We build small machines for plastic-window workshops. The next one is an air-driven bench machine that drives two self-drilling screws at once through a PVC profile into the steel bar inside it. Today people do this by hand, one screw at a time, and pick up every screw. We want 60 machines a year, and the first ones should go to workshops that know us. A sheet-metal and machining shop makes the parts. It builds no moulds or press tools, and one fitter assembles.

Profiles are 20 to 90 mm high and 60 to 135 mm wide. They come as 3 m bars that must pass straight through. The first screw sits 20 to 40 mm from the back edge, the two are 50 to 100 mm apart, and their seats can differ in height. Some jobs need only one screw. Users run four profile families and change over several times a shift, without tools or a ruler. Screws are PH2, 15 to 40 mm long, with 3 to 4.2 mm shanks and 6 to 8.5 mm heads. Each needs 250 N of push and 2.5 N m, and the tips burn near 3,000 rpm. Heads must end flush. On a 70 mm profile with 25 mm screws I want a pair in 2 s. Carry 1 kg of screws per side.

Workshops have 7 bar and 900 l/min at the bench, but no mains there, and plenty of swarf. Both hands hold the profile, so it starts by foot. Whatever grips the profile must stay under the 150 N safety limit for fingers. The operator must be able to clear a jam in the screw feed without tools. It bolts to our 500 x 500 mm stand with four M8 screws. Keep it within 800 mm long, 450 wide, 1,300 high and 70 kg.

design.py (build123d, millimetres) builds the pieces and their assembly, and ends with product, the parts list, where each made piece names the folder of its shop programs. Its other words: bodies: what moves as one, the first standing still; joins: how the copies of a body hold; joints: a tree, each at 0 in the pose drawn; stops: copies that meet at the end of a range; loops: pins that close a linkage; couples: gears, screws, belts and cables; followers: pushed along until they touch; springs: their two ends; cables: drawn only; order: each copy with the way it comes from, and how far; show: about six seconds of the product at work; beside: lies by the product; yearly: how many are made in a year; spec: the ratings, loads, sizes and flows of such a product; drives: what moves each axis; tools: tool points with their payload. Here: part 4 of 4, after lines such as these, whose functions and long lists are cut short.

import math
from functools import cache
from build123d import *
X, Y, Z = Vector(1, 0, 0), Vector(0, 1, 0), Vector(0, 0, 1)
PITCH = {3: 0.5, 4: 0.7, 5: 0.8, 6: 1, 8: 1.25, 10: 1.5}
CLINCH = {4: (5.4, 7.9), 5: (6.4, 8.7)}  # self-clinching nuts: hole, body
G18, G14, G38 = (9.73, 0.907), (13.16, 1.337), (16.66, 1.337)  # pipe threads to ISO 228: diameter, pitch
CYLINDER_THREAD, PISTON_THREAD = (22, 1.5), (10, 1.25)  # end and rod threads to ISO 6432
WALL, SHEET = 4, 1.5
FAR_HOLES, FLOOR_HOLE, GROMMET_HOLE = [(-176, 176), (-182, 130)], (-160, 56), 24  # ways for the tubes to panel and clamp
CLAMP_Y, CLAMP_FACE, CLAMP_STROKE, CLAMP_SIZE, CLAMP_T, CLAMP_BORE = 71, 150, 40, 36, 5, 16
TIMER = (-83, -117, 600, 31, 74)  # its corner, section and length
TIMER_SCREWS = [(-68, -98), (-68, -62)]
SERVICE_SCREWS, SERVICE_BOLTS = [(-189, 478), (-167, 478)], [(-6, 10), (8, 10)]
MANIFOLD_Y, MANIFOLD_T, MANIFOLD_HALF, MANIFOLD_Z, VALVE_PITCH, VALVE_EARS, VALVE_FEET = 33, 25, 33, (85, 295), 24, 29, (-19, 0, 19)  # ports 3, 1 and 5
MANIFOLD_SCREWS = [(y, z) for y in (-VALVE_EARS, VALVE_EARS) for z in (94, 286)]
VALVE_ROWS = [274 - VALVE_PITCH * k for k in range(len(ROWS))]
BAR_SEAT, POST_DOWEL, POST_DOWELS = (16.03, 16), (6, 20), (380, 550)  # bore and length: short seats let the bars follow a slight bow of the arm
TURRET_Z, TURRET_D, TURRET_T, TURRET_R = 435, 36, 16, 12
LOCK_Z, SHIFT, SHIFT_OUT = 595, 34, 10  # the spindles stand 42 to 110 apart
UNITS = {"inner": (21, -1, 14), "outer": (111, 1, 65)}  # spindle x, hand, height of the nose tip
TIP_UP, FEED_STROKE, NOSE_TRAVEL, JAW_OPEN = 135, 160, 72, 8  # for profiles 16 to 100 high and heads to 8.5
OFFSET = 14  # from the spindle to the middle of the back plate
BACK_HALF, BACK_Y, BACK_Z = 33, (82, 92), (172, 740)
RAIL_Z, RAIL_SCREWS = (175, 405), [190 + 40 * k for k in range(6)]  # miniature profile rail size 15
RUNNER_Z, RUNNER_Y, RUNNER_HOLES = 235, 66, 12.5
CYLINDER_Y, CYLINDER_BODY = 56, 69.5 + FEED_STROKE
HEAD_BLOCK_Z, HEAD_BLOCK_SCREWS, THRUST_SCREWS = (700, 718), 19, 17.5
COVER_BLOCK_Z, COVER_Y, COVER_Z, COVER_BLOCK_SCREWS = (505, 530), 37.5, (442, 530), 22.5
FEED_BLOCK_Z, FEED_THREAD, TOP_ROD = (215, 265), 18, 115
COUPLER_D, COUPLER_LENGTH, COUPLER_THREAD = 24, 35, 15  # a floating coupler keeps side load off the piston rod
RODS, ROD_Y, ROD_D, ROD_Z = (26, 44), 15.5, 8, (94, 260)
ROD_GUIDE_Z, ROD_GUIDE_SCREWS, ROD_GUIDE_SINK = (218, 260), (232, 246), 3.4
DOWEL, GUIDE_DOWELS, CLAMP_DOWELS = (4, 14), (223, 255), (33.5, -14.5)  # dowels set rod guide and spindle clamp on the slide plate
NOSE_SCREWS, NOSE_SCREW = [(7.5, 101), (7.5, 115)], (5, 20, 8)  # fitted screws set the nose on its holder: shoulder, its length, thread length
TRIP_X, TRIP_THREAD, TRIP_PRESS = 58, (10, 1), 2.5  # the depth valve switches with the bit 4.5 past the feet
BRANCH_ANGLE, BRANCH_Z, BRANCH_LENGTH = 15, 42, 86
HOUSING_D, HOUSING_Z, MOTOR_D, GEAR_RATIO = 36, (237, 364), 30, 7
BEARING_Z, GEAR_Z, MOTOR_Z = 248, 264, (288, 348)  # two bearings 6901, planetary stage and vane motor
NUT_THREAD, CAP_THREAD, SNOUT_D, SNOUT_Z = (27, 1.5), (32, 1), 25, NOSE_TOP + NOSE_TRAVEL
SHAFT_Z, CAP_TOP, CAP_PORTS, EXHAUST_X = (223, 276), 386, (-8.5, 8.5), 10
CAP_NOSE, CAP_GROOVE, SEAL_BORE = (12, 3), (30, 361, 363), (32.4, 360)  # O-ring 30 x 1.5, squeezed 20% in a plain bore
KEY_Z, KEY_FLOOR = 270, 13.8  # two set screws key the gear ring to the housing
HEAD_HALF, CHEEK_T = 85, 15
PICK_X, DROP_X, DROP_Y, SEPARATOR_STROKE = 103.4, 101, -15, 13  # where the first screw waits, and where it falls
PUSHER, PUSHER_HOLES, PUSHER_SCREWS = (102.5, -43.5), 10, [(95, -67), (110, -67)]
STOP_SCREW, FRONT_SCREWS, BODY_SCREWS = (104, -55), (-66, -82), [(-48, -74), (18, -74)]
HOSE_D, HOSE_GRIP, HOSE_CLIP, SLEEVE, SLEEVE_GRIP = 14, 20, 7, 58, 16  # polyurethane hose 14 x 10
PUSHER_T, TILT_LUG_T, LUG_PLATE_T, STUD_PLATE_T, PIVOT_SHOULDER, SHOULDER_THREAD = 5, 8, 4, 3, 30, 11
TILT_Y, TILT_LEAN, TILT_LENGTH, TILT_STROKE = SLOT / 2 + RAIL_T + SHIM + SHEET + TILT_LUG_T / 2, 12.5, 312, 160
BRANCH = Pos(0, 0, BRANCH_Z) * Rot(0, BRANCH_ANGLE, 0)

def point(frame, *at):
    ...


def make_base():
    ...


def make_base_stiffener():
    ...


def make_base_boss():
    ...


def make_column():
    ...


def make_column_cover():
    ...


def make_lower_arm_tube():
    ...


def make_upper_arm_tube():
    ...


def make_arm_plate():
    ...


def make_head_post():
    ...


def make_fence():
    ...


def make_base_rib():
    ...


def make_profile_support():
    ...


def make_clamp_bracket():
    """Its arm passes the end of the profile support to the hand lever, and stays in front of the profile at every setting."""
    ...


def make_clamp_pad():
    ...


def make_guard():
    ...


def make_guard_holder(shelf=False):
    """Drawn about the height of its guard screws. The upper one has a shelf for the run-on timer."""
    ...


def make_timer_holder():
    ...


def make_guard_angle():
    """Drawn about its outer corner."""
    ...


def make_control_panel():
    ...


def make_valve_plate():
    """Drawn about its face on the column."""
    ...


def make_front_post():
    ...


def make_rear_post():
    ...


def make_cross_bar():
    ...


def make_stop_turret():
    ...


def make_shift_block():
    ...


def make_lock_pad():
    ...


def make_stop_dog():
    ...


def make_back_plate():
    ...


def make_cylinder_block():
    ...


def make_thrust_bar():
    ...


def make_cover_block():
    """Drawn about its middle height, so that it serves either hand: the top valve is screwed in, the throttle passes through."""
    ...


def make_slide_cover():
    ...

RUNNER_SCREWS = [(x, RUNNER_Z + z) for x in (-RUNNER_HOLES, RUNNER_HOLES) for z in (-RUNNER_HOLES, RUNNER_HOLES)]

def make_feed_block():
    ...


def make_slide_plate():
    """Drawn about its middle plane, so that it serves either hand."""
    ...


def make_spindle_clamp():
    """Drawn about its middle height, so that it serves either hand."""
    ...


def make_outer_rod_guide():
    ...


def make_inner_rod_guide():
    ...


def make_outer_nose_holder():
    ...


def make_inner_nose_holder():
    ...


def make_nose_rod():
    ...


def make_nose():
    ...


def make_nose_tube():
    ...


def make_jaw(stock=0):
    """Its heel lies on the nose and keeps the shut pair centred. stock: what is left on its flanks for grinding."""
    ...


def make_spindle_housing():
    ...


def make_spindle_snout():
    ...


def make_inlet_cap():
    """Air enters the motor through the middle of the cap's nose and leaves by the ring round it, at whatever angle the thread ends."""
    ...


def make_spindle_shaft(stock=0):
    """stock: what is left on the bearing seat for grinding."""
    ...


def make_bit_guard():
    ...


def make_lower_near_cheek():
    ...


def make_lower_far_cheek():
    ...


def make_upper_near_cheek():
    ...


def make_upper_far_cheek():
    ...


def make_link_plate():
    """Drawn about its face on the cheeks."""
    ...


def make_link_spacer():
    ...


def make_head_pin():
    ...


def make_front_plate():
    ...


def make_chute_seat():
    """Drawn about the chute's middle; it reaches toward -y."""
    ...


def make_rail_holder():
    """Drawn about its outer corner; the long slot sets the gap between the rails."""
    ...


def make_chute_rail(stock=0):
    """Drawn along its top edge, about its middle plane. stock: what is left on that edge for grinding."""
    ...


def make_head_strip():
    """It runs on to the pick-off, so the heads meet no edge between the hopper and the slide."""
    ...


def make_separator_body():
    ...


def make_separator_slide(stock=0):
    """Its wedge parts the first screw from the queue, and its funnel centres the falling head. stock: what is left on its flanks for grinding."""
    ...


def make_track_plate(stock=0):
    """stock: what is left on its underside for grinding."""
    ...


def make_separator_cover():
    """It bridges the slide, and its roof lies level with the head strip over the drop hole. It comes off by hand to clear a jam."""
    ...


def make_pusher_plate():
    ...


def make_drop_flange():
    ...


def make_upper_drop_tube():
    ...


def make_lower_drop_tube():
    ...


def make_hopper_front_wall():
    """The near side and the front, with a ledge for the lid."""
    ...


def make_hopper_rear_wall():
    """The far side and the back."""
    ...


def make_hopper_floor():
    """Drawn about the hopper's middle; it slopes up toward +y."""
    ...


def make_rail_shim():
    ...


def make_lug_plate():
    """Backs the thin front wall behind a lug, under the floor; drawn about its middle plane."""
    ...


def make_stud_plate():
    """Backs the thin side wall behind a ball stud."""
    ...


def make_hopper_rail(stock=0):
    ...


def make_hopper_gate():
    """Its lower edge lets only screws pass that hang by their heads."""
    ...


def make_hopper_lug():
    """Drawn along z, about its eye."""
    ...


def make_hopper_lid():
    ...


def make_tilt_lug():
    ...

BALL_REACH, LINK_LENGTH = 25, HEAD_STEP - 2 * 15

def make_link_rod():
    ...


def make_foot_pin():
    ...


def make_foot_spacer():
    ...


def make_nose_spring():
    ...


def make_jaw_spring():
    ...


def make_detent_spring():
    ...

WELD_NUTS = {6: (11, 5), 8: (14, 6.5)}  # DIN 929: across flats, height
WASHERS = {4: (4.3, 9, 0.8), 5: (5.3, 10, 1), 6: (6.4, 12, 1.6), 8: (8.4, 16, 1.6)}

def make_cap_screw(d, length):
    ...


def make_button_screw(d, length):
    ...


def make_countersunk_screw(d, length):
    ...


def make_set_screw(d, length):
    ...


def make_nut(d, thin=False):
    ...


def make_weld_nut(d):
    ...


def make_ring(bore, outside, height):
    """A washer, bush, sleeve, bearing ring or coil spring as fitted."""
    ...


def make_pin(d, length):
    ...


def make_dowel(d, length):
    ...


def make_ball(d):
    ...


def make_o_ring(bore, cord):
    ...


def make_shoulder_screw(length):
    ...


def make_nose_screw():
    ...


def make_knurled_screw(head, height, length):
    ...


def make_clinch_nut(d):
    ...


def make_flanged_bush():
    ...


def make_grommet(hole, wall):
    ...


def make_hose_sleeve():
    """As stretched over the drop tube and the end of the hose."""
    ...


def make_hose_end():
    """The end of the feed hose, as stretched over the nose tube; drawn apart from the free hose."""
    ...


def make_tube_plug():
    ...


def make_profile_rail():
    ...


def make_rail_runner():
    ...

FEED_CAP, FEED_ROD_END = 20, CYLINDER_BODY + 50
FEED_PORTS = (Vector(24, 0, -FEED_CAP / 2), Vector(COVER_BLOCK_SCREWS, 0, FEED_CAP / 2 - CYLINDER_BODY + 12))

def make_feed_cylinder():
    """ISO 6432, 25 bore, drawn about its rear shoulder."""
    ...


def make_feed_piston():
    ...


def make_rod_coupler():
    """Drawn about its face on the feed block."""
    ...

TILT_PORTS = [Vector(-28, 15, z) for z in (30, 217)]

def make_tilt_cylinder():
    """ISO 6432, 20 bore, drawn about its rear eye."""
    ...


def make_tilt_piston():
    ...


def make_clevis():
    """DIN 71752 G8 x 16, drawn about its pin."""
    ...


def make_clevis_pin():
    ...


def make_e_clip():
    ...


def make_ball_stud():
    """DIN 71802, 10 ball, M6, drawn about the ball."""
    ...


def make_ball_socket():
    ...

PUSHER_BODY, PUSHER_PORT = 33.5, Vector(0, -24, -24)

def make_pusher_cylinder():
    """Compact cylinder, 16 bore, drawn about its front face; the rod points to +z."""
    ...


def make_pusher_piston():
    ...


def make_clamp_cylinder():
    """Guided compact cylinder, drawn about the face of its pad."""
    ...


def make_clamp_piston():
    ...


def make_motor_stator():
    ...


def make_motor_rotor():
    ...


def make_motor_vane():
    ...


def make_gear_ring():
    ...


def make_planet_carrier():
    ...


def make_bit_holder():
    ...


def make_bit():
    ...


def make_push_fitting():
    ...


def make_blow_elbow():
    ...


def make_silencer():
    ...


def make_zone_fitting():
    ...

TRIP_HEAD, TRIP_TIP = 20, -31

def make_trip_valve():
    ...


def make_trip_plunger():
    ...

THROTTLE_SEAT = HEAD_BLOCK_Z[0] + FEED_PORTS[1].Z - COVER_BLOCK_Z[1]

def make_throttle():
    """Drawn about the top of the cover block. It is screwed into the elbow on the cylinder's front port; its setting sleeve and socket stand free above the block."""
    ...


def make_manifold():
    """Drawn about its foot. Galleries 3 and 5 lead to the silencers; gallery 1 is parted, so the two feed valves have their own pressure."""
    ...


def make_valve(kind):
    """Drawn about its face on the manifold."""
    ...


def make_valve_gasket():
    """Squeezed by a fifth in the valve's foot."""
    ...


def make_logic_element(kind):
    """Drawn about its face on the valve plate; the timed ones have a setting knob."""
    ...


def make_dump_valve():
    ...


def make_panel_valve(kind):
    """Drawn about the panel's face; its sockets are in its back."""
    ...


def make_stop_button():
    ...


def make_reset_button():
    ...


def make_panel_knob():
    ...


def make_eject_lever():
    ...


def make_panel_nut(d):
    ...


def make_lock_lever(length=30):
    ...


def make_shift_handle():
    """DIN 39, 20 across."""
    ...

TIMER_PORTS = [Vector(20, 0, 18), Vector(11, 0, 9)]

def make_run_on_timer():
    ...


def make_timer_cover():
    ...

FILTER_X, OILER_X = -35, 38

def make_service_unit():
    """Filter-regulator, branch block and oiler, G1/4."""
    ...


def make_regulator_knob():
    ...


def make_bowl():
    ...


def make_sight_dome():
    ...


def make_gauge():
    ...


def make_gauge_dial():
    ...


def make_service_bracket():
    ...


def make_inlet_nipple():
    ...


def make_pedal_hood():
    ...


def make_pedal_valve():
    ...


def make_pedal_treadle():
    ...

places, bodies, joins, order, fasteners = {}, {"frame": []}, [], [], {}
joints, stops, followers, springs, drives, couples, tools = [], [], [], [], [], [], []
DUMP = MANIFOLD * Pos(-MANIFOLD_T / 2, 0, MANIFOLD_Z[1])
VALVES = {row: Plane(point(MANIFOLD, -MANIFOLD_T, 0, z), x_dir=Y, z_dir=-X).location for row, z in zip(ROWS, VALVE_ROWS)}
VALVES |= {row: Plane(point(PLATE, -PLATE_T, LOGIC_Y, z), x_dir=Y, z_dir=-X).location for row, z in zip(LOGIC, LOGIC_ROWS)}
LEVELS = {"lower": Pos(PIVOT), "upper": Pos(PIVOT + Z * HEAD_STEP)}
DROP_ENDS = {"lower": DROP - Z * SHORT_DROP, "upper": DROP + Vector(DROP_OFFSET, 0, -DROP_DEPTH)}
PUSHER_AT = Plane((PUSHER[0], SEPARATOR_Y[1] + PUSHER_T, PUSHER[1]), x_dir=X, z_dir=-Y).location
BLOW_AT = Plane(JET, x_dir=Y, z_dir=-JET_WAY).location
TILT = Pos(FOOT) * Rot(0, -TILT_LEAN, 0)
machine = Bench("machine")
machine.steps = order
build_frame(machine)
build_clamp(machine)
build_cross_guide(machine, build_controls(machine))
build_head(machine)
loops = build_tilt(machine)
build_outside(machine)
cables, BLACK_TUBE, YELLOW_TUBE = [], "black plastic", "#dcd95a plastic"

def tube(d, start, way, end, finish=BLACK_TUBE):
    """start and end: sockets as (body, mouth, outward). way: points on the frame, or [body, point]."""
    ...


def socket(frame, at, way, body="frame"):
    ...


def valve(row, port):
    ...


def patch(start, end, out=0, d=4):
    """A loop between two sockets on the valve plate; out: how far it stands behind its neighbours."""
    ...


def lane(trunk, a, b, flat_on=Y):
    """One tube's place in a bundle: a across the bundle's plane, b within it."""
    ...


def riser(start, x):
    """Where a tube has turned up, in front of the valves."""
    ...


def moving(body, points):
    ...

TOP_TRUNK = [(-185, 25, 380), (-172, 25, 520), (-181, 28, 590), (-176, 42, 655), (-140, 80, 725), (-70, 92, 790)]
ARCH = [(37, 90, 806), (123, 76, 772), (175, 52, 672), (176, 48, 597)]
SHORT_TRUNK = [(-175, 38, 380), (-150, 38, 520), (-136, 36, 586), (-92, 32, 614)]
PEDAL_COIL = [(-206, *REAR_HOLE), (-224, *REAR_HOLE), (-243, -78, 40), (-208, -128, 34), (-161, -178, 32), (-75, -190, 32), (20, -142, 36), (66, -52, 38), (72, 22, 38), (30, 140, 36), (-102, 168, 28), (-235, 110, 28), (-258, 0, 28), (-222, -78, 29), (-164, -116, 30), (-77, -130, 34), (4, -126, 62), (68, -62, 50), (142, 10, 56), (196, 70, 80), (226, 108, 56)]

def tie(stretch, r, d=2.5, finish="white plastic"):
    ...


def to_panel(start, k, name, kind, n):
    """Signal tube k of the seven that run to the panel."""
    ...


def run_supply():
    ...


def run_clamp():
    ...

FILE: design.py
def run_logic(name, k):
    delay, memory, timer, eject, feed, check = (f"{name} {part}" for part in ("delay", "memory", "timer", "eject", "feed", "check"))
    to_panel(valve(delay, "start"), 5 + k, "selector", "Selector", 1 + k)
    pairs = [(delay, "early", memory, "early"), (delay, "late", memory, "late"), (timer, "set", memory, "set"), (eject, "out", timer, "signal"), (memory, "load", eject, "second"), (memory, "feed", feed, "pilot"), (timer, "reload", f"{name} reload", "pilot"), (feed, "motor", f"{name} motor", "pilot"), (feed, "check", check, "pilot")]
    for n, pair in enumerate(pairs):
        patch(valve(*pair[:2]), valve(*pair[2:]), 5 * k + 10 * (n > 3) * (n % 2 == 0))
    patch(valve("supply", timer), valve(timer, "supply"), 22 + 5 * k)
    patch(valve(feed, "up"), valve(check, "in"), 7 * k, 6)


def top_socket(name, n):
    x, hand, _ = UNITS[name]
    mouth = Vector(x + hand * (OFFSET - COVER_BLOCK_SCREWS), CYLINDER_Y + 6.4 * n - 3.2, COVER_BLOCK_Z[1] + TRIP_HEAD)
    return f"{name} shift", mouth, Z


def run_top_valves():
    for n, (start, name) in enumerate(((valve("supply", "top"), "inner"), (valve("clamp", "top"), "outer"))):
        end = top_socket(name, n)
        over = [(end[1].X - 52, 22 + 5 * n, 610), (end[1].X - 6, 32 + 5 * n, 594)]
        tube(4, start, riser(start, -208 + 5 * n) + lane(SHORT_TRUNK, -4 - 4.5 * n, -7) + moving(end[0], over), end)
    start, end = top_socket("inner", 1), top_socket("outer", 0)
    tube(4, start, [(start[1] + end[1]) / 2 + Z * 45], end)


def run_unit(name, k):
    x, hand, tip = UNITS[name]
    shift, feed, motor = (f"{name} {part}" for part in ("shift", "feed", "motor"))
    middle, trunk = x + hand * OFFSET, TOP_TRUNK + ARCH if hand > 0 else SHORT_TRUNK
    unit, slide = Pos(middle, 0, 0), Pos(x, 0, tip)
    shoulder = unit * Pos(0, CYLINDER_Y, HEAD_BLOCK_Z[0]) * Rot(0, 0, 90 - 90 * hand)
    throttle = Vector(middle + hand * COVER_BLOCK_SCREWS, CYLINDER_Y, COVER_BLOCK_Z[1])

    def up(start, depth, a, b, upto=None):
        return riser(start, depth) + lane(trunk, a, b)[:upto]

    start = valve(motor, "motor")
    bow = [(178, 10, 620), (164, -54, 610), (124, -66, 570), (105, -16, 534)] if hand > 0 else [(-42, 6, 628), (4, -18, 596), (22, -12, 530)]
    tube(10, start, up(start, -196 - 11 * (1 - k), 0, 0, -1 if hand > 0 else None) + moving(shift, bow), socket(slide, (hand * CAP_PORTS[0], 0, CAP_TOP + 22), Z, feed))
    start = valve(feed, "down")
    near = [(168, 62, 738), (182, 57, 706)] if hand > 0 else [(-75, 40, 640), (-52, 54, 682)]
    tube(6, start, up(start, -195 - 7 * k, 6.5, -2, -2 if hand > 0 else -1) + moving(shift, near), socket(shoulder, FEED_PORTS[0], X, shift))
    start = valve(f"{name} check", "out")
    tube(6, start, up(start, -180 + 7 * k, 4, 5.5, -1) + moving(shift, [throttle + Vector(hand * 8, 0, 72)]), (shift, throttle + Z * 36, Z))
    for n, start in enumerate((valve("supply", f"{name} depth"), valve(f"{name} memory", "depth"))):
        depth = point(slide, hand * TRIP_X + 6.4 * n - 3.2, ROD_Y, ROD_GUIDE_Z[1] + TRIP_HEAD)
        loop = [(172, 30, 500), (186, 12, 400), (188, -2, 338), (182, -26, 322), (174, -36, 350), (167, -12, 380)] if hand > 0 else [(-48, 6, 565), (-70, -36, 440), (-58, -14, 335)]
        tube(4, start, up(start, -186 - 5 * k, -7 + 3.5 * n, 2 + 4 * n) + moving(shift, [Vector(p) + X * (5 * n) for p in loop]), (feed, depth, Z), YELLOW_TUBE if n else BLACK_TUBE)


FEED_HOSES = {"inner": [(35, -61, 630), (35, -61, 600), (24, -86, 493), (14, -86, 385), (2, -28, 273), (-8, -4, 203)], "outer": [(66, -61, 690), (66, -61, 662), (85, -30, 553), (91, -34, 529), (122, -107, 416), (131, -94, 328), (136, -53, 287), (141, -7, 237)]}
TIMER_LOOP = [(-175, -55, 400), (-135, -58, 560), (-112, -78, 618), (-116, -118, 606), (-112, -140, 572), (-86, -142, 556), (-66, -142, 590)]


def run_feeders():
    for k, ((level, frame), name) in enumerate(zip(LEVELS.items(), UNITS)):
        start, way = valve(f"{name} reload", "pusher"), lane(TOP_TRUNK, 7, -7) + [(-8, 92, 812), (30, 62, 832), (36, 22, 856)] if k else lane(SHORT_TRUNK, -10, 7) + [(-30, 14, 650), (28, 14, 690)]
        tube(6, start, riser(start, -198) + way, socket(frame * PUSHER_AT, PUSHER_PORT, -Y))
        start, way = valve(f"{name} reload", "blow"), lane(TOP_TRUNK, -7, -9) + [(-14, 90, 822), (16, 58, 840), (22, 31, 851), (13, -10, 863)] if k else lane(SHORT_TRUNK, -17, 7) + [(-40, 4, 650), (4, -8, 712)]
        tube(6, start, riser(start, -205) + way, socket(frame * BLOW_AT, (16, 0, 9), X))
        x, hand, tip = UNITS[name]
        hose_end = socket(Pos(x, 0, tip) * Rot(0, 0, 90 - 90 * hand) * BRANCH, (0, 0, BRANCH_LENGTH + 1 + HOSE_GRIP), Z, f"{name} nose")
        tube(HOSE_D, socket(frame, DROP_ENDS[level], -Z), FEED_HOSES[name], hose_end)
    for k, (start, finish) in enumerate(((valve("pedal", "timer"), YELLOW_TUBE), (valve("oscillator", "in"), BLACK_TUBE))):
        tube(4, start, riser(start, -194 + 20 * k) + lane(TIMER_LOOP, 0, 9 * k - 2), socket(Pos(TIMER[:3]), TIMER_PORTS[k], -Y), finish)
    patch(valve("oscillator", "out"), valve("hopper", "pilot"), 6)
    for k, (port, at) in enumerate(zip(("lift", "lower"), TILT_PORTS)):
        start, end = valve("hopper", port), socket(TILT, at, Y, "tilt barrel")
        tube(6, start, riser(start, -210) + [(-204, 6, 330)] + ([(-202, 8, 500), (-206, 8, 560)] if k else [(-180, 8, 378)]), end)


run_supply()
run_clamp()
for k, name in enumerate(UNITS):
    run_logic(name, k)
    run_unit(name, k)
run_top_valves()
run_feeders()
for k in (1, 2):
    tie(ARCH[k - 1 : k + 2], 11)
tie(lane(TIMER_LOOP, 0, 2.5)[1:4], 7.5)
for k in (5, 8, 16):
    tie(PEDAL_COIL[k - 1 : k + 2], 4.5, 4, BLACK_TUBE)
if __name__ == "__main__":
    assembly = Compound(children=[
        *[at * make_base() for at in places["Base"]],  # Base
        *[at * make_base_boss() for at in places["Base boss"]],  # Base boss
        *[at * make_weld_nut(8) for at in places["Weld nut M8"]],  # Weld nut M8
        *[at * make_weld_nut(6) for at in places["Weld nut M6"]],  # Weld nut M6
        *[at * make_base_stiffener() for at in places["Base stiffener"]],  # Base stiffener
        *[at * make_column() for at in places["Column"]],  # Column
        *[at * make_lower_arm_tube() for at in places["Lower arm tube"]],  # Lower arm tube
        *[at * make_upper_arm_tube() for at in places["Upper arm tube"]],  # Upper arm tube
        *[at * make_arm_plate() for at in places["Arm plate"]],  # Arm plate
        *[at * make_tube_plug() for at in places["Tube plug"]],  # Tube plug
        *[at * make_base_rib() for at in places["Base rib"]],  # Base rib
        *[at * make_cap_screw(6, 12) for at in places["Cap screw M6x12"]],  # Cap screw M6x12
        *[at * make_fence() for at in places["Fence"]],  # Fence
        *[at * make_ring(*WASHERS[8]) for at in places["Washer M8"]],  # Washer M8

        *[at * make_cap_screw(8, 20) for at in places["Cap screw M8x20"]],  # Cap screw M8x20
        *[at * make_profile_support() for at in places["Profile support"]],  # Profile support
        *[at * make_countersunk_screw(5, 20) for at in places["Countersunk screw M5x20"]],  # Countersunk screw M5x20
        *[at * make_nut(5) for at in places["Nut M5"]],  # Nut M5
        *[at * make_clamp_bracket() for at in places["Clamp bracket"]],  # Clamp bracket
        *[at * make_button_screw(6, 16) for at in places["Button screw M6x16"]],  # Button screw M6x16
        *[at * make_lock_lever(20) for at in places["Clamp lever"]],  # Clamp lever
        *[at * make_clamp_cylinder() for at in places["Clamp cylinder"]],  # Clamp cylinder
        *[at * make_clamp_piston() for at in places["Clamp piston"]],  # Clamp piston
        *[at * make_clamp_pad() for at in places["Clamp pad"]],  # Clamp pad
        *[at * make_cap_screw(4, 12) for at in places["Cap screw M4x12"]],  # Cap screw M4x12
        *[at * make_cap_screw(4, 40) for at in places["Cap screw M4x40"]],  # Cap screw M4x40
        *[at * make_grommet(GROMMET_HOLE, WALL) for at in places["Wall grommet"]],  # Wall grommet
        *[at * make_manifold() for at in places["Manifold"]],  # Manifold
        *[at * make_dump_valve() for at in places["Dump valve"]],  # Dump valve
        *[at * make_zone_fitting() for at in places["Zone fitting"]],  # Zone fitting
        *[at * make_silencer() for at in places["Silencer"]],  # Silencer
        *[at * make_valve_gasket() for at in places["Valve gasket"]],  # Valve gasket
        *[at * make_valve("Motor valve") for at in places["Motor valve"]],  # Motor valve
        *[at * make_valve("Reload valve") for at in places["Reload valve"]],  # Reload valve
        *[at * make_valve("Hopper valve") for at in places["Hopper valve"]],  # Hopper valve
        *[at * make_valve("Clamp valve") for at in places["Clamp valve"]],  # Clamp valve
        *[at * make_valve("Feed valve") for at in places["Feed valve"]],  # Feed valve
        *[at * make_cap_screw(3, 12) for at in places["Cap screw M3x12"]],  # Cap screw M3x12
        *[at * make_valve_plate() for at in places["Valve plate"]],  # Valve plate
        *[at * make_countersunk_screw(4, 12) for at in places["Countersunk screw M4x12"]],  # Countersunk screw M4x12
        *[at * make_logic_element("Shuttle valve") for at in places["Shuttle valve"]],  # Shuttle valve
        *[at * make_logic_element("Oscillator") for at in places["Oscillator"]],  # Oscillator
        *[at * make_logic_element("Check valve") for at in places["Check valve"]],  # Check valve
        *[at * make_logic_element("Distributor") for at in places["Distributor"]],  # Distributor
        *[at * make_logic_element("Load timer") for at in places["Load timer"]],  # Load timer
        *[at * make_logic_element("Memory valve") for at in places["Memory valve"]],  # Memory valve
        *[at * make_logic_element("Delay valve") for at in places["Delay valve"]],  # Delay valve
        *[at * make_logic_element("Signal tee") for at in places["Signal tee"]],  # Signal tee
        *[at * make_cap_screw(3, 8) for at in places["Cap screw M3x8"]],  # Cap screw M3x8
        *[at * make_button_screw(5, 8) for at in places["Button screw M5x8"]],  # Button screw M5x8
        *[at * make_panel_valve("Eject valve") for at in places["Eject valve"]],  # Eject valve
        *[at * make_eject_lever() for at in places["Eject lever"]],  # Eject lever
        *[at * make_panel_nut(16) for at in places["Panel nut M16"]],  # Panel nut M16
        *[at * make_control_panel() for at in places["Control panel"]],  # Control panel
        *[at * make_panel_valve("Stop valve") for at in places["Stop valve"]],  # Stop valve
        *[at * make_stop_button() for at in places["Stop button"]],  # Stop button
        *[at * make_panel_nut(22) for at in places["Panel nut M22"]],  # Panel nut M22
        *[at * make_panel_valve("Reset valve") for at in places["Reset valve"]],  # Reset valve
        *[at * make_reset_button() for at in places["Reset button"]],  # Reset button
        *[at * make_panel_valve("Selector") for at in places["Selector"]],  # Selector
        *[at * make_panel_knob() for at in places["Selector knob"]],  # Selector knob
        *[at * make_panel_valve("Feed regulator") for at in places["Feed regulator"]],  # Feed regulator
        *[at * make_panel_knob() for at in places["Feed regulator knob"]],  # Feed regulator knob
        *[at * make_rear_post() for at in places["Rear post"]],  # Rear post
        *[at * make_detent_spring() for at in places["Detent spring"]],  # Detent spring
        *[at * make_ball(6) for at in places["Detent ball"]],  # Detent ball
        *[at * make_stop_turret() for at in places["Stop turret"]],  # Stop turret
        *[at * make_set_screw(5, 30) for at in places["Set screw M5x30"]],  # Set screw M5x30
        *[at * make_nut(5, True) for at in places["Thin nut M5"]],  # Thin nut M5
        *[at * make_set_screw(5, 40) for at in places["Set screw M5x40"]],  # Set screw M5x40
        *[at * make_pin(5, 50) for at in places["Stop stud"]],  # Stop stud
        *[at * make_set_screw(5, 20) for at in places["Set screw M5x20"]],  # Set screw M5x20
        *[at * make_shoulder_screw(TURRET_T) for at in places["Turret screw"]],  # Turret screw
        *[at * make_front_post() for at in places["Front post"]],  # Front post
        *[at * make_dowel(*POST_DOWEL) for at in places["Post dowel"]],  # Post dowel
        *[at * make_back_plate() for at in places["Back plate"]],  # Back plate
        *[at * make_profile_rail() for at in places["Profile rail"]],  # Profile rail
        *[at * make_rail_runner() for at in places["Rail runner"]],  # Rail runner
        *[at * make_countersunk_screw(4, 16) for at in places["Countersunk screw M4x16"]],  # Countersunk screw M4x16
        *[at * make_shift_block() for at in places["Shift block"]],  # Shift block
        *[at * make_ring(16.04, 20.04, 20) for at in places["Bar bush"]],  # Bar bush
        *[at * make_cap_screw(5, 20) for at in places["Cap screw M5x20"]],  # Cap screw M5x20
        *[at * make_lock_pad() for at in places["Lock pad"]],  # Lock pad
        *[at * make_stop_dog() for at in places["Stop dog"]],  # Stop dog
        *[at * make_cap_screw(4, 16) for at in places["Cap screw M4x16"]],  # Cap screw M4x16
        *[at * make_feed_block() for at in places["Feed block"]],  # Feed block
        *[at * make_cap_screw(3, 16) for at in places["Cap screw M3x16"]],  # Cap screw M3x16
        *[at * make_pin(5, TOP_ROD) for at in places["Top trip rod"]],  # Top trip rod
        *[at * make_feed_cylinder() for at in places["Feed cylinder"]],  # Feed cylinder
        *[at * make_feed_piston() for at in places["Feed piston"]],  # Feed piston
        *[at * make_cylinder_block() for at in places["Cylinder block"]],  # Cylinder block
        *[at * make_nut(10, True) for at in places["Rod nut"]],  # Rod nut
        *[at * make_rod_coupler() for at in places["Rod coupler"]],  # Rod coupler
        *[at * make_cap_screw(6, 25) for at in places["Cap screw M6x25"]],  # Cap screw M6x25
        *[at * make_thrust_bar() for at in places["Thrust bar"]],  # Thrust bar
        *[at * make_button_screw(5, 12) for at in places["Button screw M5x12"]],  # Button screw M5x12
        *[at * make_cover_block() for at in places["Cover block"]],  # Cover block
        *[at * make_throttle() for at in places["Throttle"]],  # Throttle
        *[at * make_trip_valve() for at in places["Trip valve"]],  # Trip valve
        *[at * make_trip_plunger() for at in places["Trip plunger"]],  # Trip plunger
        *[at * make_slide_cover() for at in places["Slide cover"]],  # Slide cover
        *[at * make_button_screw(4, 8) for at in places["Button screw M4x8"]],  # Button screw M4x8
        *[at * make_slide_plate() for at in places["Slide plate"]],  # Slide plate
        *[at * make_dowel(*DOWEL) for at in places["Slide dowel"]],  # Slide dowel
        *[at * make_spindle_clamp() for at in places["Spindle clamp"]],  # Spindle clamp
        *[at * make_button_screw(4, 14) for at in places["Button screw M4x14"]],  # Button screw M4x14
        *[at * make_inner_rod_guide() for at in places["Inner rod guide"]],  # Inner rod guide
        *[at * make_ring(8.04, 10.03, 15) for at in places["Rod bush"]],  # Rod bush
        *[at * make_cap_screw(4, 20) for at in places["Cap screw M4x20"]],  # Cap screw M4x20
        *[at * make_spindle_housing() for at in places["Spindle housing"]],  # Spindle housing
        *[at * make_spindle_shaft() for at in places["Spindle shaft"]],  # Spindle shaft
        *[at * make_ring(12, 15.8, 6) for at in places["Bearing inner ring"]],  # Bearing inner ring
        *[at * make_ring(16.4, 24, 6) for at in places["Bearing outer ring"]],  # Bearing outer ring
        *[at * make_bit_holder() for at in places["Bit holder"]],  # Bit holder
        *[at * make_ring(0, 6, 3) for at in places["Bit magnet"]],  # Bit magnet
        *[at * make_spindle_snout() for at in places["Spindle snout"]],  # Spindle snout
        *[at * make_motor_stator() for at in places["Motor stator"]],  # Motor stator
        *[at * make_motor_rotor() for at in places["Motor rotor"]],  # Motor rotor
        *[at * make_gear_ring() for at in places["Gear ring"]],  # Gear ring
        *[at * make_planet_carrier() for at in places["Planet carrier"]],  # Planet carrier
        *[at * make_motor_vane() for at in places["Motor vane"]],  # Motor vane
        *[at * make_set_screw(3, 4) for at in places["Set screw M3x4"]],  # Set screw M3x4
        *[at * make_inlet_cap() for at in places["Inlet cap"]],  # Inlet cap
        *[at * make_o_ring(30, 1.5) for at in places["Cap seal"]],  # Cap seal
        *[at * make_push_fitting() for at in places["Push-in fitting"]],  # Push-in fitting
        *[at * make_bit() for at in places["Bit"]],  # Bit
        *[at * make_cap_screw(5, 25) for at in places["Cap screw M5x25"]],  # Cap screw M5x25
        *[at * make_bit_guard() for at in places["Bit guard"]],  # Bit guard
        *[at * make_set_screw(4, 5) for at in places["Set screw M4x5"]],  # Set screw M4x5
        *[at * make_nose() for at in places["Nose"]],  # Nose
        *[at * make_nose_tube() for at in places["Nose tube"]],  # Nose tube
        *[at * make_hose_end() for at in places["Hose end"]],  # Hose end
        *[at * make_ring(HOSE_D, HOSE_D + 1.2, HOSE_CLIP) for at in places["Hose clip"]],  # Hose clip
        *[at * make_jaw_spring() for at in places["Jaw spring"]],  # Jaw spring
        *[at * make_jaw() for at in places["Jaw"]],  # Jaw
        *[at * make_ring(0, 3, 20) for at in places["Jaw pin"]],  # Jaw pin
        *[at * make_inner_nose_holder() for at in places["Inner nose holder"]],  # Inner nose holder
        *[at * make_nose_rod() for at in places["Nose rod"]],  # Nose rod
        *[at * make_countersunk_screw(4, 14) for at in places["Countersunk screw M4x14"]],  # Countersunk screw M4x14
        *[at * make_nose_spring() for at in places["Nose spring"]],  # Nose spring
        *[at * make_nose_screw() for at in places["Nose screw"]],  # Nose screw
        *[at * make_ring(4.3, 12, 1) for at in places["Rod washer"]],  # Rod washer
        *[at * make_button_screw(4, 10) for at in places["Button screw M4x10"]],  # Button screw M4x10
        *[at * make_outer_rod_guide() for at in places["Outer rod guide"]],  # Outer rod guide
        *[at * make_outer_nose_holder() for at in places["Outer nose holder"]],  # Outer nose holder
        *[at * make_cross_bar() for at in places["Cross bar"]],  # Cross bar
        *[at * make_set_screw(5, 6) for at in places["Set screw M5x6"]],  # Set screw M5x6
        *[at * make_cap_screw(8, 25) for at in places["Cap screw M8x25"]],  # Cap screw M8x25
        *[at * make_cap_screw(6, 20) for at in places["Cap screw M6x20"]],  # Cap screw M6x20
        *[at * make_shift_handle() for at in places["Shift handle"]],  # Shift handle
        *[at * make_lock_lever() for at in places["Lock lever"]],  # Lock lever
        *[at * make_head_post() for at in places["Head post"]],  # Head post
        *[at * make_cap_screw(8, 16) for at in places["Cap screw M8x16"]],  # Cap screw M8x16
        *[at * make_separator_body() for at in places["Separator body"]],  # Separator body
        *[at * make_pusher_cylinder() for at in places["Pusher cylinder"]],  # Pusher cylinder
        *[at * make_pusher_piston() for at in places["Pusher piston"]],  # Pusher piston
        *[at * make_pusher_plate() for at in places["Pusher plate"]],  # Pusher plate
        *[at * make_countersunk_screw(3, 10) for at in places["Countersunk screw M3x10"]],  # Countersunk screw M3x10
        *[at * make_separator_slide() for at in places["Separator slide"]],  # Separator slide
        *[at * make_cap_screw(3, 10) for at in places["Cap screw M3x10"]],  # Cap screw M3x10
        *[at * make_track_plate() for at in places["Track plate"]],  # Track plate
        *[at * make_separator_cover() for at in places["Separator cover"]],  # Separator cover
        *[at * make_knurled_screw(16, 9.5, 25) for at in places["Cover screw"]],  # Cover screw
        *[at * make_drop_flange() for at in places["Drop flange"]],  # Drop flange
        *[at * make_lower_drop_tube() for at in places["Lower drop tube"]],  # Lower drop tube
        *[at * make_blow_elbow() for at in places["Blow elbow"]],  # Blow elbow
        *[at * make_cap_screw(4, 35) for at in places["Cap screw M4x35"]],  # Cap screw M4x35
        *[at * make_hose_sleeve() for at in places["Hose sleeve"]],  # Hose sleeve
        *[at * make_front_plate() for at in places["Front plate"]],  # Front plate
        *[at * make_lower_near_cheek() for at in places["Lower near cheek"]],  # Lower near cheek
        *[at * make_lower_far_cheek() for at in places["Lower far cheek"]],  # Lower far cheek
        *[at * make_cap_screw(6, 35) for at in places["Cap screw M6x35"]],  # Cap screw M6x35
        *[at * make_nut(6) for at in places["Nut M6"]],  # Nut M6
        *[at * make_chute_seat() for at in places["Chute seat"]],  # Chute seat
        *[at * make_rail_holder() for at in places["Rail holder"]],  # Rail holder
        *[at * make_chute_rail() for at in places["Chute rail"]],  # Chute rail
        *[at * make_ring(*WASHERS[4]) for at in places["Washer M4"]],  # Washer M4
        *[at * make_cap_screw(5, 8) for at in places["Cap screw M5x8"]],  # Cap screw M5x8
        *[at * make_head_strip() for at in places["Head strip"]],  # Head strip
        *[at * make_nut(4) for at in places["Nut M4"]],  # Nut M4
        *[at * make_cap_screw(5, 12) for at in places["Cap screw M5x12"]],  # Cap screw M5x12
        *[at * make_link_plate() for at in places["Link plate"]],  # Link plate
        *[at * make_cap_screw(6, 30) for at in places["Cap screw M6x30"]],  # Cap screw M6x30
        *[at * make_upper_drop_tube() for at in places["Upper drop tube"]],  # Upper drop tube
        *[at * make_upper_near_cheek() for at in places["Upper near cheek"]],  # Upper near cheek
        *[at * make_upper_far_cheek() for at in places["Upper far cheek"]],  # Upper far cheek
        *[at * make_head_pin() for at in places["Head pin"]],  # Head pin
        *[at * make_ring(*WASHERS[6]) for at in places["Washer M6"]],  # Washer M6
        *[at * make_link_spacer() for at in places["Link spacer"]],  # Link spacer
        *[at * make_cap_screw(6, 45) for at in places["Cap screw M6x45"]],  # Cap screw M6x45
        *[at * make_tilt_cylinder() for at in places["Tilt cylinder"]],  # Tilt cylinder
        *[at * make_tilt_piston() for at in places["Tilt piston"]],  # Tilt piston
        *[at * make_nut(8, True) for at in places["Thin nut M8"]],  # Thin nut M8
        *[at * make_clevis() for at in places["Clevis"]],  # Clevis
        *[at * make_foot_pin() for at in places["Foot pin"]],  # Foot pin
        *[at * make_foot_spacer() for at in places["Foot spacer"]],  # Foot spacer
        *[at * make_cap_screw(6, 16) for at in places["Cap screw M6x16"]],  # Cap screw M6x16
        *[at * make_hopper_front_wall() for at in places["Hopper front wall"]],  # Hopper front wall
        *[at * make_clinch_nut(4) for at in places["Clinch nut M4"]],  # Clinch nut M4
        *[at * make_hopper_rear_wall() for at in places["Hopper rear wall"]],  # Hopper rear wall
        *[at * make_hopper_floor() for at in places["Hopper floor"]],  # Hopper floor
        *[at * make_lug_plate() for at in places["Lug plate"]],  # Lug plate
        *[at * make_stud_plate() for at in places["Stud plate"]],  # Stud plate
        *[at * make_rail_shim() for at in places["Rail shim"]],  # Rail shim
        *[at * make_hopper_rail() for at in places["Hopper rail"]],  # Hopper rail
        *[at * make_button_screw(4, 6) for at in places["Button screw M4x6"]],  # Button screw M4x6
        *[at * make_hopper_lug() for at in places["Hopper lug"]],  # Hopper lug
        *[at * make_flanged_bush() for at in places["Pivot bush"]],  # Pivot bush
        *[at * make_tilt_lug() for at in places["Tilt lug"]],  # Tilt lug
        *[at * make_cap_screw(4, 14) for at in places["Cap screw M4x14"]],  # Cap screw M4x14
        *[at * make_hopper_gate() for at in places["Hopper gate"]],  # Hopper gate
        *[at * make_ring(5.3, 15, 1.2) for at in places["Gate washer"]],  # Gate washer
        *[at * make_hopper_lid() for at in places["Hopper lid"]],  # Hopper lid
        *[at * make_knurled_screw(12, 6, 8) for at in places["Lid screw"]],  # Lid screw
        *[at * make_shoulder_screw(PIVOT_SHOULDER) for at in places["Pivot screw"]],  # Pivot screw
        *[at * make_clevis_pin() for at in places["Clevis pin"]],  # Clevis pin
        *[at * make_e_clip() for at in places["E-clip"]],  # E-clip
        *[at * make_link_rod() for at in places["Link rod"]],  # Link rod
        *[at * make_nut(6, True) for at in places["Thin nut M6"]],  # Thin nut M6
        *[at * make_ball_socket() for at in places["Ball socket"]],  # Ball socket
        *[at * make_ball_stud() for at in places["Ball stud"]],  # Ball stud
        *[at * make_column_cover() for at in places["Column cover"]],  # Column cover
        *[at * make_grommet(18, SHEET) for at in places["Rear grommet"]],  # Rear grommet
        *[at * make_service_unit() for at in places["Service unit"]],  # Service unit
        *[at * make_regulator_knob() for at in places["Regulator knob"]],  # Regulator knob
        *[at * make_sight_dome() for at in places["Sight dome"]],  # Sight dome
        *[at * make_bowl() for at in places["Bowl"]],  # Bowl
        *[at * make_gauge() for at in places["Gauge"]],  # Gauge
        *[at * make_gauge_dial() for at in places["Gauge dial"]],  # Gauge dial
        *[at * make_inlet_nipple() for at in places["Inlet nipple"]],  # Inlet nipple
        *[at * make_service_bracket() for at in places["Service bracket"]],  # Service bracket
        *[at * make_cap_screw(4, 45) for at in places["Cap screw M4x45"]],  # Cap screw M4x45
        *[at * make_timer_holder() for at in places["Timer holder"]],  # Timer holder
        *[at * make_clinch_nut(5) for at in places["Clinch nut M5"]],  # Clinch nut M5
        *[at * make_guard_holder() for at in places["Guard holder"]],  # Guard holder
        *[at * make_run_on_timer() for at in places["Run-on timer"]],  # Run-on timer
        *[at * make_timer_cover() for at in places["Timer cover"]],  # Timer cover
        *[at * make_cap_screw(4, 10) for at in places["Cap screw M4x10"]],  # Cap screw M4x10
        *[at * make_guard_angle() for at in places["Guard angle"]],  # Guard angle
        *[at * make_guard() for at in places["Guard"]],  # Guard
        *[at * make_ring(*WASHERS[5]) for at in places["Washer M5"]],  # Washer M5
        *[at * make_button_screw(5, 16) for at in places["Button screw M5x16"]],  # Button screw M5x16
        *[at * make_pedal_valve() for at in places["Pedal valve"]],  # Pedal valve
        *[at * make_pedal_hood() for at in places["Pedal hood"]],  # Pedal hood
        *[at * make_pedal_treadle() for at in places["Pedal treadle"]],  # Pedal treadle
    ])

GREY, DARK, BLACK, ZINC, ALU = "#c5c7c4 paint", "#383e42 paint", "#1c1c1e paint", "zinc steel", "aluminium"  # RAL 7035 and RAL 7016
S235, DC01, AL6061, FREE, C45, CASE = "mild steel S235", "steel DC01", "aluminium 6061-T6", "free-cutting steel 11SMnPb30", "steel C45", "case-hardening steel 16MnCr5"
MADE = {
    (S235, GREY): ["Base", "Base boss", "Base stiffener", "Lug plate", "Stud plate", "Column", "Lower arm tube", "Upper arm tube", "Arm plate", "Guard holder", "Timer holder", "Control panel", "Front plate"],
    (S235, DARK): ["Head post", "Base rib"],
    (S235, ZINC): ["Fence", "Profile support", "Clamp bracket", "Rail holder", "Tilt lug", "Guard angle", "Valve plate"],
    ("stainless steel 304", "stainless steel"): ["Nose tube", "Rail shim"],
    ("structural steel S355", "blackened steel"): ["Upper drop tube", "Lower drop tube"],
    (S235, "blackened steel"): ["Thrust bar", "Chute seat", "Head strip", "Hopper gate", "Pusher plate", "Drop flange", "Stop dog"],
    (DC01, GREY): ["Column cover", "Hopper front wall", "Hopper rear wall", "Hopper floor"],
    (DC01, BLACK): ["Slide cover"],
    (AL6061, GREY): ["Lower near cheek", "Lower far cheek", "Upper near cheek", "Upper far cheek", "Front post", "Rear post"],
    (AL6061, DARK): ["Link plate", "Link spacer"],
    (AL6061, "#1b1b1d aluminium"): ["Back plate", "Slide plate", "Feed block", "Spindle clamp", "Shift block", "Lock pad", "Outer rod guide", "Inner rod guide", "Outer nose holder", "Inner nose holder"],
    (AL6061, ALU): ["Cylinder block", "Cover block", "Separator body", "Separator cover"],
    (FREE, ZINC): ["Hopper lug", "Link rod", "Foot pin", "Foot spacer", "Head pin"],
    (FREE, "#6b5a4e steel"): ["Spindle housing", "Spindle snout", "Bit guard"],
    (FREE, "blackened steel"): ["Inlet cap"],
    (C45, "blackened steel"): ["Stop turret", "Chute rail", "Hopper rail"],
    ("alloy steel 42CrMo4", "steel"): ["Spindle shaft"],
    ("hardened shaft steel", "steel"): ["Cross bar", "Nose rod"],
    (CASE, "#6b5a4e steel"): ["Nose"],
    (CASE, "blackened steel"): ["Jaw", "Separator slide"],
    ("tool steel O1", "blackened steel"): ["Track plate"],
    ("acetal (POM)", "black plastic"): ["Clamp pad"],
    ("PC", "clear #b9a58c"): ["Guard", "Hopper lid"],
    ("spring steel", "steel"): ["Nose spring", "Jaw spring", "Detent spring"],
}


def male(size, start, end):
    d, pitch = size if isinstance(size, tuple) else (size, PITCH[size])
    return {"male": True, "d": d, "pitch": pitch, "from": start if isinstance(start, tuple) else (0, 0, start), "to": end if isinstance(end, tuple) else (0, 0, end)}


def female(size, start, end):
    return {**male(size, start, end), "male": False}


def bought(name, finish, grams, *threads, **more):
    return {"bought": name, "finish": finish, "grams": grams, "threads": list(threads), **more}


FEED_CYLINDER, TILT_CYLINDER = "double-acting air cylinder ISO 6432 25 x 160 with adjustable end cushions, throttle in the rear port", "double-acting air cylinder ISO 6432 20 x 160 with throttles, rod extended by 15"
PUSHER_CYLINDER, CLAMP_CYLINDER = "compact air cylinder 16 x 15 with spring return, inlet throttle in its port", "guided compact air cylinder 16 x 40 with throttles"
AIR_MOTOR, RAIL_SET = "vane air motor cartridge 400 W at 6.3 bar with planetary gearbox 7:1", "miniature profile rail guide size 15 x 230, tapped from below"
SERVICE_SET, FOOT_VALVE = "air service unit G1/4: filter-regulator, gauge, branch and oiler", "pneumatic foot valve 3/2 with spring return and hood"
TRIP, BALL_JOINT, RUN_ON = "cartridge plunger valve 3/2 M10x1 with spring return", "angle ball joint DIN 71802 C10 M6", "pneumatic run-on timer with reservoir"
EJECT_SET, STOP_SET = "rotary lever air valve 3/2 with detent, 16 mm panel", "latching emergency stop air valve 3/2, 22 mm panel"
RESET_SET = "push-button air valve 3/2 with spring return, 22 mm panel"
SELECTOR_SET, REGULATOR_SET = "three-position air selector valve with detent, 22 mm panel", "air pressure regulator with locking knob, 22 mm panel"
pieces = {name: {"folder": name.lower().replace(" ", "_"), "material": material, "finish": finish} for (material, finish), names in MADE.items() for name in names}
for level in LEVELS:
    pieces[f"{level.title()} near cheek"]["threads"] = [female(6, (STOP_SCREW[0], -CHEEK_T / 2, STOP_SCREW[1]), (STOP_SCREW[0], CHEEK_T / 2, STOP_SCREW[1]))]
pieces["Feed block"]["threads"] = [female(size, (x, CYLINDER_Y, FEED_BLOCK_Z[1]), (x, CYLINDER_Y, FEED_BLOCK_Z[1] - FEED_THREAD)) for x, size in ((0, PISTON_THREAD), (-COVER_BLOCK_SCREWS, 5), (COVER_BLOCK_SCREWS, 5))]
pieces["Spindle housing"]["threads"] = [female(NUT_THREAD, HOUSING_Z[0], BEARING_Z - 2), female(CAP_THREAD, SEAL_BORE[1], MOTOR_Z[1] + 1), *[female(3, (0, s * HOUSING_D / 2, KEY_Z), (0, s * MOTOR_D / 2, KEY_Z)) for s in (-1, 1)]]
pieces["Spindle snout"]["threads"] = [male(NUT_THREAD, HOUSING_Z[0], BEARING_Z - 3)]
pieces["Inlet cap"]["threads"] = [male(CAP_THREAD, MOTOR_Z[1] + CAP_NOSE[1], CAP_GROOVE[1])]
pieces |= fasteners | {
    "Feed cylinder": bought(FEED_CYLINDER, "stainless steel", 290, male(CYLINDER_THREAD, 0, 22), female(G18, tuple(FEED_PORTS[1]), tuple(FEED_PORTS[1] - Z * 8))),
    "Feed piston": bought(FEED_CYLINDER, "chrome", 170, male(PISTON_THREAD, 22 - FEED_ROD_END, -FEED_ROD_END)),
    "Tilt cylinder": bought(TILT_CYLINDER, "stainless steel", 220),
    "Tilt piston": bought(TILT_CYLINDER, "chrome", 100, male(8, TILT_LENGTH - 42, TILT_LENGTH - 22)),
    "Pusher cylinder": bought(PUSHER_CYLINDER, ALU, 55, *[female(3, (x, y, 0), (x, y, -8)) for x in (-PUSHER_HOLES, PUSHER_HOLES) for y in (-PUSHER_HOLES, PUSHER_HOLES)]),
    "Pusher piston": bought(PUSHER_CYLINDER, "chrome", 14, female(3, 7, -1)),
    "Clamp cylinder": bought(CLAMP_CYLINDER, ALU, 170),
    "Clamp piston": bought(CLAMP_CYLINDER, "chrome", 80, *[female(4, (12, y, 0), (20, y, 0)) for y in (-10, 10)]),
    "Motor stator": bought(AIR_MOTOR, "steel", 200),
    "Motor rotor": bought(AIR_MOTOR, "steel", 125),
    "Motor vane": bought(AIR_MOTOR, "#8a5a2b plastic", 1),
    "Gear ring": bought(AIR_MOTOR, "steel", 40),
    "Planet carrier": bought(AIR_MOTOR, "steel", 65),
    "Bearing inner ring": {"bought": "BEARING 6901"},
    "Bearing outer ring": {"bought": "BEARING 6901"},
    "Cap seal": {"bought": "ORING 30x1.5"},
    "Bit holder": bought("bit holder 1/4 inch hexagon with retaining ring, M8 stud", "steel", 24, male(8, SHAFT_Z[0], SHAFT_Z[0] + 10)),
    "Bit": bought("screwdriver bit PH2 x 152, 1/4 inch hexagon, hardened", "steel", 34),
    "Push-in fitting": bought("push-in fitting G1/4 for 10 mm tube", "nickel", 18, male(G14, 0, -7)),
    "Silencer": bought("sintered silencer G1/4", "bronze", 14, male(G14, 0, -7)),
    "Blow elbow": bought("swivel push-in elbow M5 for 6 mm tube", "nickel", 8, male(5, 0, -4)),
    "Profile rail": bought(RAIL_SET, "steel", 245, *[female(4, (0, BACK_Y[0], z), (0, BACK_Y[0] - 8, z)) for z in RAIL_SCREWS]),
    "Rail runner": bought(RAIL_SET, "steel", 92, *[female(3, (x, RUNNER_Y, z), (x, RUNNER_Y + 5, z)) for x, z in RUNNER_SCREWS]),
    "Bar bush": bought("sintered bronze bush 16 x 20 x 20", "bronze", 16),
    "Rod bush": bought("sintered bronze bush 8 x 10 x 15", "bronze", 3),
    "Pivot bush": bought("polymer flanged bush 8 x 10 x 10", "black plastic", 1),
    "Trip valve": bought(TRIP, "nickel", 22, male(TRIP_THREAD, 0, -11)),
    "Trip plunger": bought(TRIP, "steel", 2),
    "Throttle": bought("in-line one-way flow control valve with setting sleeve, G1/8, for 6 mm tube", "nickel", 30, male(G18, THROTTLE_SEAT, THROTTLE_SEAT - 6)),
    "Rod coupler": bought("floating rod coupler M10x1.25 with lock nut, for 0.5 mm and 5 degrees", ZINC, 70, male(PISTON_THREAD, 0, -COUPLER_THREAD), female(PISTON_THREAD, COUPLER_LENGTH, COUPLER_LENGTH - COUPLER_THREAD - 1)),
    "Top trip rod": {"bought": f"ROD M5x{TOP_ROD}"},
    "Stop stud": {"bought": "ROD M5x50"},
    "Bit magnet": {"bought": "MAGNET 6x3"},
    "Rod nut": {"bought": "ISO4035 M10x1.25"},
    "Rod washer": bought("large washer ISO 7093 M4", ZINC, 1),
    "Gate washer": bought("large washer ISO 7093 M5", ZINC, 1.5),
    "Jaw pin": {"bought": "ISO2338 3x20"},
    "Slide dowel": {"bought": "ISO2338 {}x{}".format(*DOWEL)},
    "Post dowel": {"bought": "ISO2338 {}x{}".format(*POST_DOWEL)},
    "Nose screw": bought("shoulder screw 5 x 20 M4", ZINC, 5, male(4, -NOSE_SCREW[1], -NOSE_SCREW[1] - NOSE_SCREW[2])),
    "Detent ball": {"bought": "BALL 6"},
    "Turret screw": bought("shoulder screw ISO 7379 8 x 16 M6", ZINC, 13, male(6, -TURRET_T, -TURRET_T - SHOULDER_THREAD)),
    "Pivot screw": bought("shoulder screw ISO 7379 8 x 30 M6", ZINC, 19, male(6, -PIVOT_SHOULDER, -PIVOT_SHOULDER - SHOULDER_THREAD)),
    "Lock lever": bought("adjustable clamp lever M8 x 30", "black plastic", 70, male(8, 0, -30)),
    "Clamp lever": bought("adjustable clamp lever M8 x 20", "black plastic", 66, male(8, 0, -20)),
    "Shift handle": bought("fixed machine handle DIN 39, 20 across, M8 stud", "black plastic", 25, male(8, 0, -13)),
    "Clevis": bought("clevis DIN 71752 G8 x 16", ZINC, 37, female(8, -32, -16)),
    "Clevis pin": bought("clevis pin 8 with groove", ZINC, 8),
    "E-clip": {"bought": "DIN6799 6"},
    "Ball socket": bought(BALL_JOINT, ZINC, 17, female(6, (BALL_REACH, 0, 0), (BALL_REACH - 13, 0, 0))),
    "Ball stud": bought(BALL_JOINT, ZINC, 9, male(6, -11, -21)),
    **{f"Clinch nut M{d}": {"bought": f"CLINCH M{d}"} for d in CLINCH},
    **{f"Weld nut M{d}": bought(f"hexagon weld nut DIN 929 M{d}", GREY, d - 3, female(d, 0, height), material=S235) for d, (_, height) in WELD_NUTS.items()},
    "Lid screw": bought("knurled thumb screw DIN 464 M4 x 8", ZINC, 5, male(4, 0, -8)),
    "Cover screw": bought("knurled thumb screw DIN 464 M4 x 25", ZINC, 9, male(4, 0, -25)),
    "Hose sleeve": bought("soft hose 10.4 x 15", "#e8ecef plastic", 6, material="TPE"),
    "Hose end": bought("polyurethane hose 14 x 10", BLACK_TUBE, 2, material="TPU"),
    "Hose clip": bought("one-ear hose clip 15", "stainless steel", 2),
    "Tube plug": bought("ribbed plug for square tube 35 x 3", "black plastic", 6),
    "Wall grommet": bought("rubber grommet for a 24 hole", "black rubber", 2, material="rubber"),
    "Rear grommet": bought("rubber grommet for an 18 hole", "black rubber", 1, material="rubber"),
    "Manifold": bought("valve manifold for eight valves, galleries 1, 3 and 5, with zone plug", ALU, 690, *[female(G38, (-MANIFOLD_T / 2, 0, z), (-MANIFOLD_T / 2, 0, z + 12 * s)) for z, s in zip(MANIFOLD_Z, (1, -1))], *[female(G14, (-MANIFOLD_T / 2, y, MANIFOLD_Z[0]), (-MANIFOLD_T / 2, y, MANIFOLD_Z[0] + 10)) for y in VALVE_FEET[::2]], *[female(3, (-MANIFOLD_T, y, z), (9 - MANIFOLD_T, y, z)) for y in (-VALVE_EARS, VALVE_EARS) for z in VALVE_ROWS], *[female(4, (0, y, z), (-9, y, z)) for y, z in MANIFOLD_SCREWS]),
    "Valve gasket": bought("moulded gasket for a manifold valve", "black rubber", 0.5, material="rubber NBR"),
    "Motor valve": bought("air-piloted manifold valve 3/2 with spring return, 900 l/min", ALU, 80),
    "Reload valve": bought("air-piloted manifold valve 3/2 with spring return, 500 l/min", ALU, 80),
    "Feed valve": bought("air-piloted manifold valve 5/2 with spring return, twin fittings", ALU, 90),
    "Hopper valve": bought("air-piloted manifold valve 5/2 with spring return", ALU, 85),
    "Clamp valve": bought("air-piloted manifold valve 5/2 with two pilots, one dominant", ALU, 90),
    "Delay valve": bought("pneumatic time-delay valve 5/2, 0.1 to 3 s", "black plastic", 60),
    "Memory valve": bought("miniature air valve 5/2 with two pilots, for dual supply", "black plastic", 45),
    "Load timer": bought("pneumatic off-delay timer 3/2, 0.1 to 3 s", "black plastic", 60),
    "Shuttle valve": bought("shuttle valve (OR element), 4 mm tube", "black plastic", 20),
    "Check valve": bought("pilot-operated check valve, 6 mm tube", ALU, 45),
    "Oscillator": bought("pneumatic pulse generator, 0.1 to 2 Hz", "black plastic", 65),
    "Distributor": bought("distributor with nine 4 mm sockets", "black plastic", 30),
    "Signal tee": bought("distributor with four 4 mm sockets", "black plastic", 18),
    "Dump valve": bought("air-piloted soft-start and dump valve 3/2 G3/8 with silencer", ALU, 190, male(G38, 0, -9)),
    "Zone fitting": bought("push-in fitting G3/8 for 6 mm tube", "nickel", 20, male(G38, 0, -9)),
    "Eject valve": bought(EJECT_SET, "nickel", 35, male((16, 1), 0, -14)),
    "Eject lever": bought(EJECT_SET, "black plastic", 35),
    "Stop valve": bought(STOP_SET, "yellow plastic", 45, male((22, 1), 0, -14)),
    "Stop button": bought(STOP_SET, "red plastic", 12),
    "Reset valve": bought(RESET_SET, "nickel", 45, male((22, 1), 0, -14)),
    "Reset button": bought(RESET_SET, "blue plastic", 4),
    "Selector": bought(SELECTOR_SET, "nickel", 50, male((22, 1), 0, -14)),
    "Selector knob": bought(SELECTOR_SET, "black plastic", 8),
    "Feed regulator": bought(REGULATOR_SET, "nickel", 60, male((22, 1), 0, -14)),
    "Feed regulator knob": bought(REGULATOR_SET, "black plastic", 8),
    "Panel nut M16": bought("panel nut M16x1", "nickel", 5, female((16, 1), 0, 4)),
    "Panel nut M22": bought("panel nut M22x1", "nickel", 8, female((22, 1), 0, 4)),
    "Run-on timer": bought(RUN_ON, "#d5d9e0 paint", 110, *[female(4, (x - TIMER[0], y - TIMER[1], 0), (x - TIMER[0], y - TIMER[1], 8)) for x, y in TIMER_SCREWS]),
    "Timer cover": bought(RUN_ON, "black plastic", 6),
    "Service unit": bought(SERVICE_SET, "#dcdcd8 paint", 420, female(G14, (FILTER_X - 20, 0, 0), (FILTER_X - 10, 0, 0))),
    "Service bracket": bought("wall bracket for a G1/4 air service unit", BLACK, 60, *[female(4, (x, 20, z), (x, 32, z)) for x, z in SERVICE_BOLTS]),
    "Regulator knob": bought(SERVICE_SET, "#9a9c9c plastic", 18),
    "Sight dome": bought(SERVICE_SET, "#55585a plastic", 4),
    "Bowl": bought(SERVICE_SET, "clear #e6d9a8", 30),
    "Gauge": bought(SERVICE_SET, "black plastic", 50),
    "Gauge dial": bought(SERVICE_SET, "white plastic", 3),
    "Inlet nipple": bought("quick coupling plug DN 7.2 G1/4", "brass", 20, male(G14, 0, -8)),
    "Pedal valve": bought(FOOT_VALVE, BLACK, 720),
    "Pedal hood": bought(FOOT_VALVE, "#f2cf1d plastic", 260),
    "Pedal treadle": bought(FOOT_VALVE, "black plastic", 90),
}

UP = {f"{name} feed": tip - TIP_UP for name, (_, _, tip) in UNITS.items()}


def both(part, value):
    return {f"{name} {part}": value + (UP[f"{name} feed"] if part == "feed" else 0) for name in UNITS}

product = {
    "name": "Twin-spindle pneumatic screwdriving machine",
    "yearly": 60,
    "pieces": pieces,
    "bodies": bodies,
    "joins": joins,
    "joints": joints,
    "stops": stops,
    "loops": loops,
    "couples": couples,
    "followers": followers,
    "springs": springs,
    "drives": drives,
    "tools": tools,
    "cables": cables,
    "order": order,
    "beside": ["Pedal valve-1", "Pedal hood-1", "Pedal treadle-1"],
    "show": [
        {"move": UP | both("lock", 180), "seconds": 0.6},
        {"move": both("shift", SHIFT_OUT - SHIFT), "seconds": 0.4},
        {"move": both("turret", 90), "seconds": 0.2},
        {"move": both("shift", SHIFT_OUT), "seconds": 0.4},
        {"move": both("lock", 0), "seconds": 0.3},
        {"move": {"treadle": 10, "clamp": CLAMP_STROKE, "lower separator": SEPARATOR_STROKE, "upper separator": SEPARATOR_STROKE}, "seconds": 0.5},
        {"move": both("feed", 60) | both("spindle", 720) | {"lower separator": 0, "upper separator": 0}, "seconds": 0.5},
        {"move": both("feed", 60 + NOSE_TRAVEL) | both("nose", NOSE_TRAVEL) | both("spindle", 2160), "seconds": 0.8},
        {"move": both("feed", 60) | both("nose", 0), "seconds": 0.3},
        {"move": UP, "seconds": 0.3},
        {"move": {"treadle": 0, "clamp": 0, "lower tilt": 50}, "seconds": 1.3},
        {"move": {"lower tilt": 0}, "seconds": 1.1},
    ],
    "spec": {
        "grams": 61000,
        "flows": [{"of": "air", "bar": 7, "in": point(DUMP, 0, 0, 5), "out": point(VALVES["clamp"], 0, 0, 4), "bore": 6}],
        "loads": [{"joint": f"{name} {part}", **load} for name in UNITS for part, load in (("feed", {"newtons": 295}), ("spindle", {"newton_metres": 5.8}))],
    },
}
